Subject: Tulip contact for our 24 kV withdrawable breaker

We build vacuum circuit breakers on trucks that rack in and out of a cubicle. We need a tulip contact: a sprung socket that stays on the end of each breaker arm and slides on and off the fixed stud in the cubicle. It carries current but never switches it. A breaker takes six, and we need 20,000 a year at about €70 each.

Both neighbours are fixed. The stud is 79 mm in diameter with a rounded nose, and may stand 2 mm off the arm's axis. It stops 15 to 25 mm inside the socket, which must let it go 30 mm deep. The arm has a groove of 70 mm diameter behind a 72 mm collar. The collar's flank towards the groove is at 30°, and a 15° cone leads up to it from 66 mm.

The rating is 2000 A continuous at 50 Hz, 31.5 kA for 4 s and 80 kA peak. No more than 50 W may be lost in each socket at rated current, even when aged. It sits in indoor air of up to 40 °C, live at 24 kV (125 kV impulse), so nothing sharp may face the cubicle. The switchgear will be type tested to IEC 62271-1.

The socket must fit within 145 mm diameter and 70 mm length, and weigh no more than 1.5 kg, because it hangs on the end of the arm. Once on the stud it may drag with no more than 300 N, and it must stay on the arm when the truck is pulled out.

With the truck out, a fitter must be able to push a new socket onto the arm, or pull a worn one off, with 200 N at most. A simple hook is allowed. A 200 N grip across the loose socket must not bend it.

## Design

## What the current, the drag and the 2 mm ask for

I work to 2 A/mm² at most, so 2000 A needs 1,000 mm² of copper. Going down to 1 A/mm² would take about 1.7 kg of copper alone, over the mass limit.

Each contact point must give about 1 mm to grip, and 2 mm more where the stud is off centre: 3 mm in all.

Drag caps the contact force. With friction at 0.25, 300 N allows 1,200 N of total radial load. Over 48 points that is 25 N each on average. I set 15 N as the least for a steady silver joint.

## Choosing how the socket grips

| Choice | Taken | Alternative, and why it loses |
| --- | --- | --- |
| Contact body | Loose copper blades, sprung inward | One slotted copper tube. With a 3.8 mm wall and the full 70 mm length, 3 mm of bending gives 1.5 × 120,000 × 3.8 × 3 / 70² = 420 MPa; half-hard copper yields near 250 |
| Blade count | 48 of 3 mm | 24 of 6 mm. Same section, but half the points, so joint resistance rises by √2 at the same total force |
| Slots | 24, a pair of blades in each | 48 single slots. At their relieved floors they leave webs of about 1.7 mm and no place for pins |
| Springs | Two loops round each end | One loop at double the pull. In the same 1.2 mm wire its end eyes would see 2,500 MPa against a strength of 2,150, and with it lifted off nothing holds the blades in the front ring |
| Cage | Two pressed rings on six pins | One cage milled from bar. 24 deep slots in each ring, cut one by one, do not suit €70 |

## A blade that touches at two places

Each blade bridges arm and stud with a lobe at each end. At rest the front lobes stand on a 68 mm circle and the rear ones on 77 mm, so arm and stud each lift them 1 mm. The blade then leaves its stops, and the whole spring load goes into the joints.

The rear lobe is a crown of about 11 mm radius. It opens to 43 mm radius at the tail, and a stud 2 mm off axis reaches only 41.5 mm. The crest is 9 mm in from the tail, so a stud 15 mm deep has its nose 6 mm past it.

The least section runs from the corner of the notch that locates the blade on the rear ring to the nearest spring seat: 7.6 × 3.04 × 48 = 1,109 mm², or 1.8 A/mm². At 31.5 kA that is 28 A/mm², and 4 s warms the copper by about 20 K.

At 80 kA the parallel currents pull the blades inward. Each carries 1,667 A, so the pull is 10⁻⁷ × 80,000 × 1,667 × 0.0415 / 0.048 = 11.5 N, about 6 N more on each lobe.

## Four loops of spring

Each loop is a close-wound extension spring of 1.2 mm wire and 6 mm coil, with 225 coils. Its rate is 73,000 × 1.2⁴ / (8 × 4.8³ × 225) = 0.76 N/mm. It is 279 mm long when free and 353 mm with the socket plugged in. With 13 N wound in, it pulls 13 + 0.76 × 74 = 69 N.

A loop presses inward with 2π times its pull, so two loops give 870 N at each end. The pairs stand 14° apart, with six gaps of 18° for the pins. The loops therefore turn 7° at 36 of the blades and 9° at the 12 beside a pin, which gives 17 N and 22 N a lobe.

The four seats average 28.4 mm behind the front ring's outer face and the two lobes 28.3 mm, so both lobes press alike.

## Going on the arm by hand, and staying there

In the groove, 870 N on a 30° flank holds 870 × tan 30° = 500 N before friction. Drag from the stud is about 220 N at a friction of 0.25, so the socket stays on the arm.

A hand could not overcome that hold, so the outer front spring is made to lift off. The front ring is 108 mm in diameter and stands only 0.5 mm above the resting blades' backs, so the hooked loop passes over it. Taking moments about the rear ring at equal spring pulls, the load on a front lobe falls from 1.23 to 0.17 of one spring's share. The inner front spring must stay on. Without it, the rear springs tip the blades out of the front ring.

## The cage round a live phase

Rings of plain steel round 2000 A at 50 Hz would heat, so rings and pins are austenitic stainless.

- **Slots:** 6.4 mm wide for a pair of 6.08 mm, a play of 0.32 mm. Their floors, at 45.5 mm radius, are the inward stops.
- **Bore:** 84 mm, which clears an off-centre stud by 0.5 mm.
- **Rear ring:** closed windows 16.3 mm long let the 15 mm deep tails through. The 145 mm limit leaves room to close them inside a 130 mm ring. A drawn rim 6.5 mm high stiffens the narrow strip outside the windows and turns a rounded edge to the cubicle.
- **Front ring:** slots open outward, so a blade's nose can be lowered in. That leaves a continuous band only 3.5 mm wide, so the sheet is 1.9 mm. I estimate that it yields at about 225 N across the frame. In 1.5 mm sheet that would fall to 180 N or less, below the 200 N grip.

## Pieces, materials and processes

| Piece | Count | Material | Process | What it asks of the shape |
| --- | --- | --- | --- | --- |
| Finger (blade) | 48 | Copper ETP, half-hard, 8 µm silver | Blanked, tumbled, barrel plated | One thickness, rounded corners |
| Front ring | 1 | Stainless 304 | Pierced, countersunk and blanked in one progressive die | Webs wider than the sheet is thick |
| Rear ring | 1 | Stainless 304 | Blanked, drawn, then pierced | A bend radius; openings kept on the flat |
| Spacer pin | 6 | Stainless 304 | Cold headed, riveted at assembly | Both tails alike, no undercut |
| Garter spring | 4 | Stainless spring steel 301 | Coiled, stress relieved | Eyes made from the last coils |

At 960,000 blades a year, blanking and barrel plating are what make the price possible. Nothing is bought as a catalogue part. The springs are ordered by their free length of 279 mm.

## Order of assembly

1. Stand six pins in the rear ring, lay on the front ring with its slots in line, and rivet all twelve tails.
2. Feed each blade tail first through its window, nose up, and lower it onto both slot floors.
3. Stretch the springs round the blades, front ones first, and hook their eyes, with the joints staggered over the pins.
4. Check that every blade lifts and returns, then gauge the bore.

## Check against the brief

| Target | Verdict |
| --- | --- |
| 20,000 a year | Press, heading and coiling work suit it. Not shown for assembly, with 960,000 blades to feed in and 80,000 springs to hook a year: the time per socket must be worked out before release |
| €70 | Not costed; blanked blades, pressed rings, headed pins and thin plating serve it, but the sum must include that assembly time |
| 145 × 70 mm | Met: 130 × 59.8 mm |
| 1.5 kg | Met: 1.2 kg |
| Stud 30 mm deep | Met if the arm ends no more than 28 mm behind the front ring's outer face, which leaves 30 mm to the tail; the width of its collar is to be confirmed |
| Stud 2 mm off axis | Clearances met. On the far side the cage must float 1 mm across to keep all blades touching: to be tested |
| 50 W | To be tested; an aged 10 µΩ gives 2000² × 10 µΩ = 40 W |
| 2000 A in air of 40 °C, fault current, 24 kV, 125 kV, IEC 62271-1 | To be tested in the cubicle |
| Nothing sharp | Met on blades, rings and pins by tumbling and the rounded rim; missed at the cut ends of the spring wire, which are not tumbled. Before release the spring maker must round both ends of every spring, an extra operation that adds to its price; the model still has the ends unrounded; how the rounded ends stand the 125 kV impulse is then to be tested |
| 300 N drag | To be tested; 870 × 0.25 = 220 N. The first push over the nose is higher |
| Stays on the arm | Met: 500 N against 220 N |
| 200 N to fit or remove | To be tested; estimated at 85 N on and 145 N off, outer front spring removed |
| 200 N grip | To be tested; the estimated margin is only an eighth |

Weak spots that stay open:

- The spring eyes are the most stressed place, at 1,260 MPa or 59% of the wire's strength in use and about 64% when lifted over the blades. Spring handbooks allow stainless eyes about 55% in bending, so this is a miss: the eyes must be wound smaller than the coils, which the model doesn't show yet, and the first ones pull-tested.
- Springs 10% weak leave 15 N on most lobes, right at my minimum, so the spring order must also set a least pull of 62 N at 353 mm.
- Hard-drawn 301 wire is slightly magnetic, so the temperature test must include the springs.

design.py (build123d, millimetres) builds the pieces and their assembly, and ends with product, the parts list, where each made piece names the folder of its shop programs. Its other words: bodies: what moves as one, the first standing still; joins: how the copies of a body hold; joints: a tree, each at 0 in the pose drawn; after: joints that move first; holds_by: the pair that keeps a setting, or hand, or load; flexible: thin and springy; stops: copies that meet at the end of a range; order: each copy with the way it comes from, and how far; show: about six seconds of the product at work; stands: false if it is held, hung or bolted down; set: formed after fitting; bends: pressed aside as the other moves; part_of: the larger machine; in_place: wound, tied or threaded where it sits; yearly: how many are made in a year; spec: the ratings, loads, sizes and flows of such a product; turn: leaves its place by turning; tools: tool points with their payload.

FILE: design.py
from build123d import *


# The tulip is laid out round the z axis, with z = 0 on the outer face of the front ring.
# The tall front lobes sit in a groove of the breaker's arm; the fixed contact enters from the rear.
STUD_D = 79  # standard fixed contact 79 of a 2000 A breaker truck
ARM_GROOVE_D = 70  # behind a collar of 72 with a 30 degree flank, led in by a 15 degree cone from 66
WIPE = 1  # how far arm and fixed contact lift a finger off the rings
GROUPS, PAIRS, PAIR_PITCH = 6, 4, 14  # a group is one pin and four pairs of fingers
PIN_ANGLES = [360 / GROUPS * g for g in range(GROUPS)]
SLOT_ANGLES = [a + 180 / GROUPS + PAIR_PITCH * (p - (PAIRS - 1) / 2) for a in PIN_ANGLES for p in range(PAIRS)]

# Rings, of austenitic steel because they surround the phase; tumbled edges are drawn sharp
FRONT_SHEET, SHEET, RING_GAP = 1.9, 1.52, 35
WEB_Z = -FRONT_SHEET - RING_GAP
RING_BORE, FRONT_D, REAR_D = 84, 108, 130
RIM_H, RIM_BEND = 6.5, 1.5
SLOT_W, SLOT_FLOOR, SLOT_END, SLOT_CORNER = 6.4, 45.5, 61.8, 0.3
RELIEF_W, RELIEF_L, RELIEF_R = 0.8, 2.6, 0.8  # at the corners of a slot's floor, so that the blades sit flat

# Spacer pins
PIN_CIRCLE, PIN_D = 97, 4.8
PIN_HOLE = 3.1
SINK_D, HEAD_D, HEAD_RISE = 4.9, 4.5, 0.5
REAR_HEAD_H = 1.2  # takes the same length of tail as the front head

# Fingers: x runs along the tulip's axis, y is its radius
BLADE, TIP, TAIL = 3.04, 1.8, -58
BELLY, BACK = 42.5, 53.5
ARM_LOBE_FRONT, ARM_LOBE_REAR, ARM_LOBE_FOOT, ARM_LOBE_R = -4, -10, -14, 3
STUD_LOBE_AT, STUD_LOBE_END = -49, -43  # crowned, and placed so that both lobes press alike
LEAD_IN, RUN_OUT = 4.5, 1.7  # fall of the crown at its two ends
NOTCH_W, HEEL = 2.5, 42  # the notch astride the rear ring; its lips still overlap it by 1 at full lift
CORNER_R, LIP_R = 1, 0.4
PIVOT, LIFT = -16, 1.5  # where a finger's two furthest positions cross, and its lift there
ROCK = (-3.8, 2.7)  # front lobe 2 up, on the arm's collar; rear lobe 3 up, on a fixed contact 2 off centre

# Garter springs: extension springs with an open eye at each end, hooked into a loop and stretched on elastically.
# Free, one lies coil on coil, 279 long; it is fitted to 347, and pulls 69 N at 353 when plugged in.
WIRE, COIL_D, LOOP_R = 1.2, 6, 55
COIL_R = (COIL_D - WIRE) / 2
COILS = 225
INITIAL_TENSION = 13  # newtons
HOOK_GAP = 9.6  # degrees of the loop that the linked eyes take: 8 clear between the last coils
COIL_STEP = (360 - HOOK_GAP) / COILS  # degrees of the loop to a coil, as stretched
HOOK_LEAD = 45  # an eye is the last coil, turned up this far past the loop's outside
HOOK_WRAP = (20, 190)  # degrees round the eye: the end of its knee, and its tip
HOOK_PLAY = 0.1  # between the eyes, which really bear on each other
SPRING_BITE = 0.2  # it lies on its seats under tension, and is drawn this far into them
SEATS = (-5.5, -13.5, -43, -51.5)
HOOK_ANGLES = (180, -3, 120, 240)  # staggered, each over a pin

AXIS = Plane((0, 0, REAR_D / 2), x_dir=(0, -1, 0), z_dir=(1, 0, 0)).location


def polar(r, angle):
    return Vector(r, 0).rotate(Axis.Z, angle)


def slot(end):
    """For a pair of fingers, along x from its floor out to the radius `end`."""
    with BuildSketch() as opening:
        with BuildLine():
            Polyline((SLOT_FLOOR, 0), (SLOT_FLOOR, SLOT_W / 2 + RELIEF_W), (SLOT_FLOOR + RELIEF_L, SLOT_W / 2),
                     (end, SLOT_W / 2), (end, 0))
            mirror(about=Plane.XZ)
        make_face()
        fillet([v for v in opening.vertices() if v.X < end], RELIEF_R)
        fillet(opening.vertices().group_by(Axis.X)[-1], SLOT_CORNER)
    return opening.face()


def ring_openings():
    """Bore, finger slots and pin holes, the same in both rings."""
    with BuildSketch() as openings:
        Circle(RING_BORE / 2)
        with Locations([Rot(Z=a) for a in SLOT_ANGLES]):
            add(slot(SLOT_END))
        with PolarLocations(PIN_CIRCLE / 2, GROUPS):
            Circle(PIN_HOLE / 2)
    return openings.sketch


def make_front_ring():
    with BuildPart() as ring:
        with BuildSketch():
            Circle(FRONT_D / 2)
            add(ring_openings(), mode=Mode.SUBTRACT)
        extrude(amount=-FRONT_SHEET)
        with PolarLocations(PIN_CIRCLE / 2, GROUPS):
            CounterSinkHole(PIN_HOLE / 2, SINK_D / 2, counter_sink_angle=90)
    return ring.part


def make_rear_ring():
    with BuildPart() as ring:
        with BuildSketch(Plane.XY.offset(-SHEET)):
            Circle(REAR_D / 2)
        extrude(amount=RIM_H)
        fillet(ring.edges().sort_by(Axis.Z)[0], RIM_BEND + SHEET)
        offset(amount=-SHEET, openings=ring.faces().sort_by(Axis.Z)[-1])
        extrude(ring_openings(), RIM_H, both=True, mode=Mode.SUBTRACT)
    return ring.part


def make_spacer_pin():
    """As riveted: a dome behind the rear ring, and a low one in the front ring's countersink."""
    face = RING_GAP + FRONT_SHEET
    with BuildPart() as pin:
        with BuildSketch(Plane.XZ):
            with BuildLine():
                side = Polyline(
                    (HEAD_D / 2, -SHEET), (PIN_HOLE / 2, -SHEET), (PIN_HOLE / 2, 0), (PIN_D / 2, 0),
                    (PIN_D / 2, RING_GAP), (PIN_HOLE / 2, RING_GAP),
                    (PIN_HOLE / 2, face - (SINK_D - PIN_HOLE) / 2), (HEAD_D / 2, face - (SINK_D - HEAD_D) / 2))
                centre = Line((0, -SHEET - REAR_HEAD_H), (0, face + HEAD_RISE))
                for end in (0, 1):
                    TangentArc(centre @ end, side @ end, tangent=(1, 0))
            make_face()
        revolve()
    return pin.part


def make_finger():
    arm_crest, stud_crest = ARM_GROOVE_D / 2 - WIPE, STUD_D / 2 - WIPE
    notch_rear, notch_front = (WEB_Z - SHEET / 2 + side * NOTCH_W / 2 for side in (-1, 1))
    with BuildPart() as finger:
        with BuildSketch() as blade:
            with BuildLine():
                outline = Polyline(
                    (STUD_LOBE_END, stud_crest + RUN_OUT), (STUD_LOBE_END, HEEL), (notch_rear, HEEL),
                    (notch_rear, SLOT_FLOOR), (notch_front, SLOT_FLOOR), (notch_front, HEEL),
                    (notch_front + NOTCH_W, BELLY), (ARM_LOBE_FOOT, BELLY),
                    (ARM_LOBE_REAR, arm_crest), (ARM_LOBE_FRONT, arm_crest), (ARM_LOBE_FRONT, SLOT_FLOOR),
                    (TIP, SLOT_FLOOR), (TIP, BACK), (TAIL, BACK), (TAIL, stud_crest + LEAD_IN))
                ThreePointArc(outline @ 1, (STUD_LOBE_AT, stud_crest), outline @ 0)
            make_face()
            fillet([v for v in blade.vertices() if v.Y > stud_crest and abs(v.X - WEB_Z) > NOTCH_W], CORNER_R)
            fillet(blade.vertices().group_by(Axis.Y)[0], ARM_LOBE_R)
            fillet([v for v in blade.vertices() if abs(v.X - WEB_Z) < NOTCH_W], LIP_R)
            with Locations([(x, LOOP_R + SPRING_BITE) for x in SEATS]):
                Circle(COIL_D / 2, mode=Mode.SUBTRACT)
            fillet(blade.vertices(Select.LAST), CORNER_R)
        extrude(amount=BLADE)
    return finger.part


def knee(start, heading, end, leaving):
    """Two arcs that join two ends of wire without a kink."""
    span, cosine = end - start, heading.dot(leaving)
    along = span.dot(heading + leaving)
    leg = span.dot(span) / (along + (along ** 2 + 2 * (1 - cosine) * span.dot(span)) ** 0.5)
    first = Edge.make_tangent_arc(start, heading, (start + end + (heading - leaving) * leg) / 2)
    return [first, Edge.make_tangent_arc(first @ 1, first % 1, end)]


def half_coil(k):
    """Centre line of the wire from one crest to the next: even crests lie on the loop's outside."""
    start, end = (polar(LOOP_R + COIL_R * (-1) ** n, (HOOK_GAP + n * COIL_STEP) / 2) for n in (k, k + 1))
    return Edge.make_tangent_arc(start, (0, 0, -(-1) ** k), end)


def hook_arcs():
    """Centre line of a spring's end: off the last coil, up through a knee, and round an open eye."""
    lead = half_coil(2 * COILS).trim(0, HOOK_LEAD / 180)
    flat = Plane((LOOP_R, (WIRE + HOOK_PLAY) / 2 - COIL_R), x_dir=(0, 0, -1), z_dir=(1, 0, 0))
    eye = Edge.make_circle(COIL_R, flat.rotated((0, HOOK_LEAD, 0)), *HOOK_WRAP)
    return [lead, *knee(lead @ 1, lead % 1, eye @ 0, eye % 0), eye]


def make_garter_spring():
    """Right-hand coils stretched round the fingers; the eyes stand square to each other, linked on the x axis."""
    hook = hook_arcs()
    path = Wire([arc.rotate(Axis.X, 180) for arc in reversed(hook)] + [half_coil(k) for k in range(2 * COILS)] + hook)
    with BuildPart() as spring:
        with BuildSketch(Plane(path @ 0, z_dir=path % 0)):
            Circle(WIRE / 2)
        sweep(path=path, clean=False)
    return spring.part


if __name__ == "__main__":
    finger, pin, spring = make_finger(), make_spacer_pin(), make_garter_spring()
    on_edge = Plane.ZX.location
    assembly = Compound(children=[
        AXIS * Pos(Z=WEB_Z) * make_rear_ring(),  # Rear ring-1
        AXIS * make_front_ring(),  # Front ring-1
        *[AXIS * Rot(Z=a) * Pos(PIN_CIRCLE / 2, 0, WEB_Z) * pin for a in PIN_ANGLES],  # Spacer pin
        *[AXIS * Rot(Z=a) * Pos(Y=y) * on_edge * finger for a in SLOT_ANGLES for y in (-BLADE, 0)],  # Finger
        *[AXIS * Pos(Z=z) * Rot(Z=a) * spring for z, a in zip(SEATS, HOOK_ANGLES)],  # Garter spring
    ])

RINGS = ["Rear ring-1", "Front ring-1"]
PINS = [f"Spacer pin-{n + 1}" for n in range(GROUPS)]
SPRINGS = [f"Garter spring-{n + 1}" for n in range(len(SEATS))]
FINGERS = {f"blade {n + 1}": f"Finger-{n + 1}" for n in range(2 * len(SLOT_ANGLES))}
FORWARD, CENTRE = Vector(1, 0, 0), AXIS.position
OUTWARD = {blade: Vector(0, -1, 0).rotate(Axis.X, SLOT_ANGLES[n // 2]) for n, blade in enumerate(FINGERS)}
ON_ARM = (LIFT / 2, ROCK[0] / 2)

product = {
    "name": "Tulip contact 2000 A",
    "yearly": 20000,
    "pieces": {
        "Rear ring": {"folder": "rear_ring", "material": "stainless steel 304", "finish": "stainless steel"},
        "Front ring": {"folder": "front_ring", "material": "stainless steel 304", "finish": "stainless steel"},
        "Spacer pin": {"folder": "spacer_pin", "material": "stainless steel 304", "finish": "stainless steel",
                       "set": True},
        "Finger": {"folder": "finger", "material": "copper ETP", "finish": "silver"},
        "Garter spring": {"folder": "garter_spring", "material": "stainless spring steel 301",
                          "finish": "stainless steel", "flexible": True},
    },
    "bodies": {"frame": RINGS + PINS + SPRINGS, **{blade: [finger] for blade, finger in FINGERS.items()}},
    "joins": [[pin, ring, "stake"] for pin in PINS for ring in RINGS],
    # A blade lifts and rocks in its slots. Arm and fixed contact move it and end its travel; the springs return it.
    # It has no pivot, but rolls on lobes and slot floors, and can be prised on to its window's end
    "joints": [{"name": blade, "type": "turn-slide", "on": "frame", "moves": blade, "holds_by": "load",
                "at": CENTRE + FORWARD * PIVOT + out * SLOT_FLOOR, "axis": out, "about": out.cross(FORWARD),
                "range": {"slide": [0, LIFT], "turn": ROCK}, "after": {f"{blade}.slide": LIFT}}
               for blade, out in OUTWARD.items()],
    "stops": [{"joint": f"{blade}.slide", "at": 0, "between": [finger, ring]}
              for blade, finger in FINGERS.items() for ring in RINGS],
    # The loops stretch all round as the fingers lift
    "bends": [[spring, finger] for spring in SPRINGS for finger in FINGERS.values()],
    "order": [
        {"put": ["Rear ring-1"]},
        {"put": PINS, "from": FORWARD, "travel": 15},
        {"put": ["Front ring-1"], "from": FORWARD, "travel": 10},
        # Each blade goes tail first through its window, nose up, and is lowered onto both rings.
        *[{"put": [FINGERS[blade]], "path": [FORWARD * 30 + out * 5],
           "turn": {"at": CENTRE - FORWARD * 90 + out * SLOT_FLOOR, "axis": FORWARD.cross(out), "angle": 8}}
          for blade, out in OUTWARD.items()],
        # Each spring is stretched round the fingers, front ones first, and its eyes are hooked together.
        *[{"put": [spring], "in_place": "opened"} for spring in SPRINGS],
    ],
    "show": [{"move": {f"{blade}.{way}": to for blade in FINGERS for way, to in zip(("slide", "turn"), pose)},
              "seconds": 1.2} for pose in ((LIFT, ROCK[0]), ON_ARM, (WIPE, 0), ON_ARM, (0, 0))],
    "stands": False,
    "part_of": "withdrawable vacuum circuit breaker",
    "spec": {"mates": [["Finger-1", f"tulip {STUD_D}", CENTRE + FORWARD * TAIL, -FORWARD]],
             # To go on or off the arm, the outer front spring is lifted over the front ring, still hooked; a hand
             # then pushes 85 N or pulls 145 N. The inner one stays on and keeps the fingers in their slots.
             "swap": {"pull": -FORWARD, "grip": "Rear ring-1", "release": "outer front spring",
                      "live": False, "tools": True},
             "volts": 24000, "amps": 2000, "hz": 50, "ka": 31.5, "bil_kv": 125, "watts_lost": 40,  # aged; 21 W when clean
             "loads": [{"on": "Front ring-1", "newtons": 200, "way": [0, 0, -1]}],  # a hand across the frame
             "cooling": "AN", "ip": 0, "size": [TIP - TAIL, REAR_D, REAR_D], "grams": 1200},
}
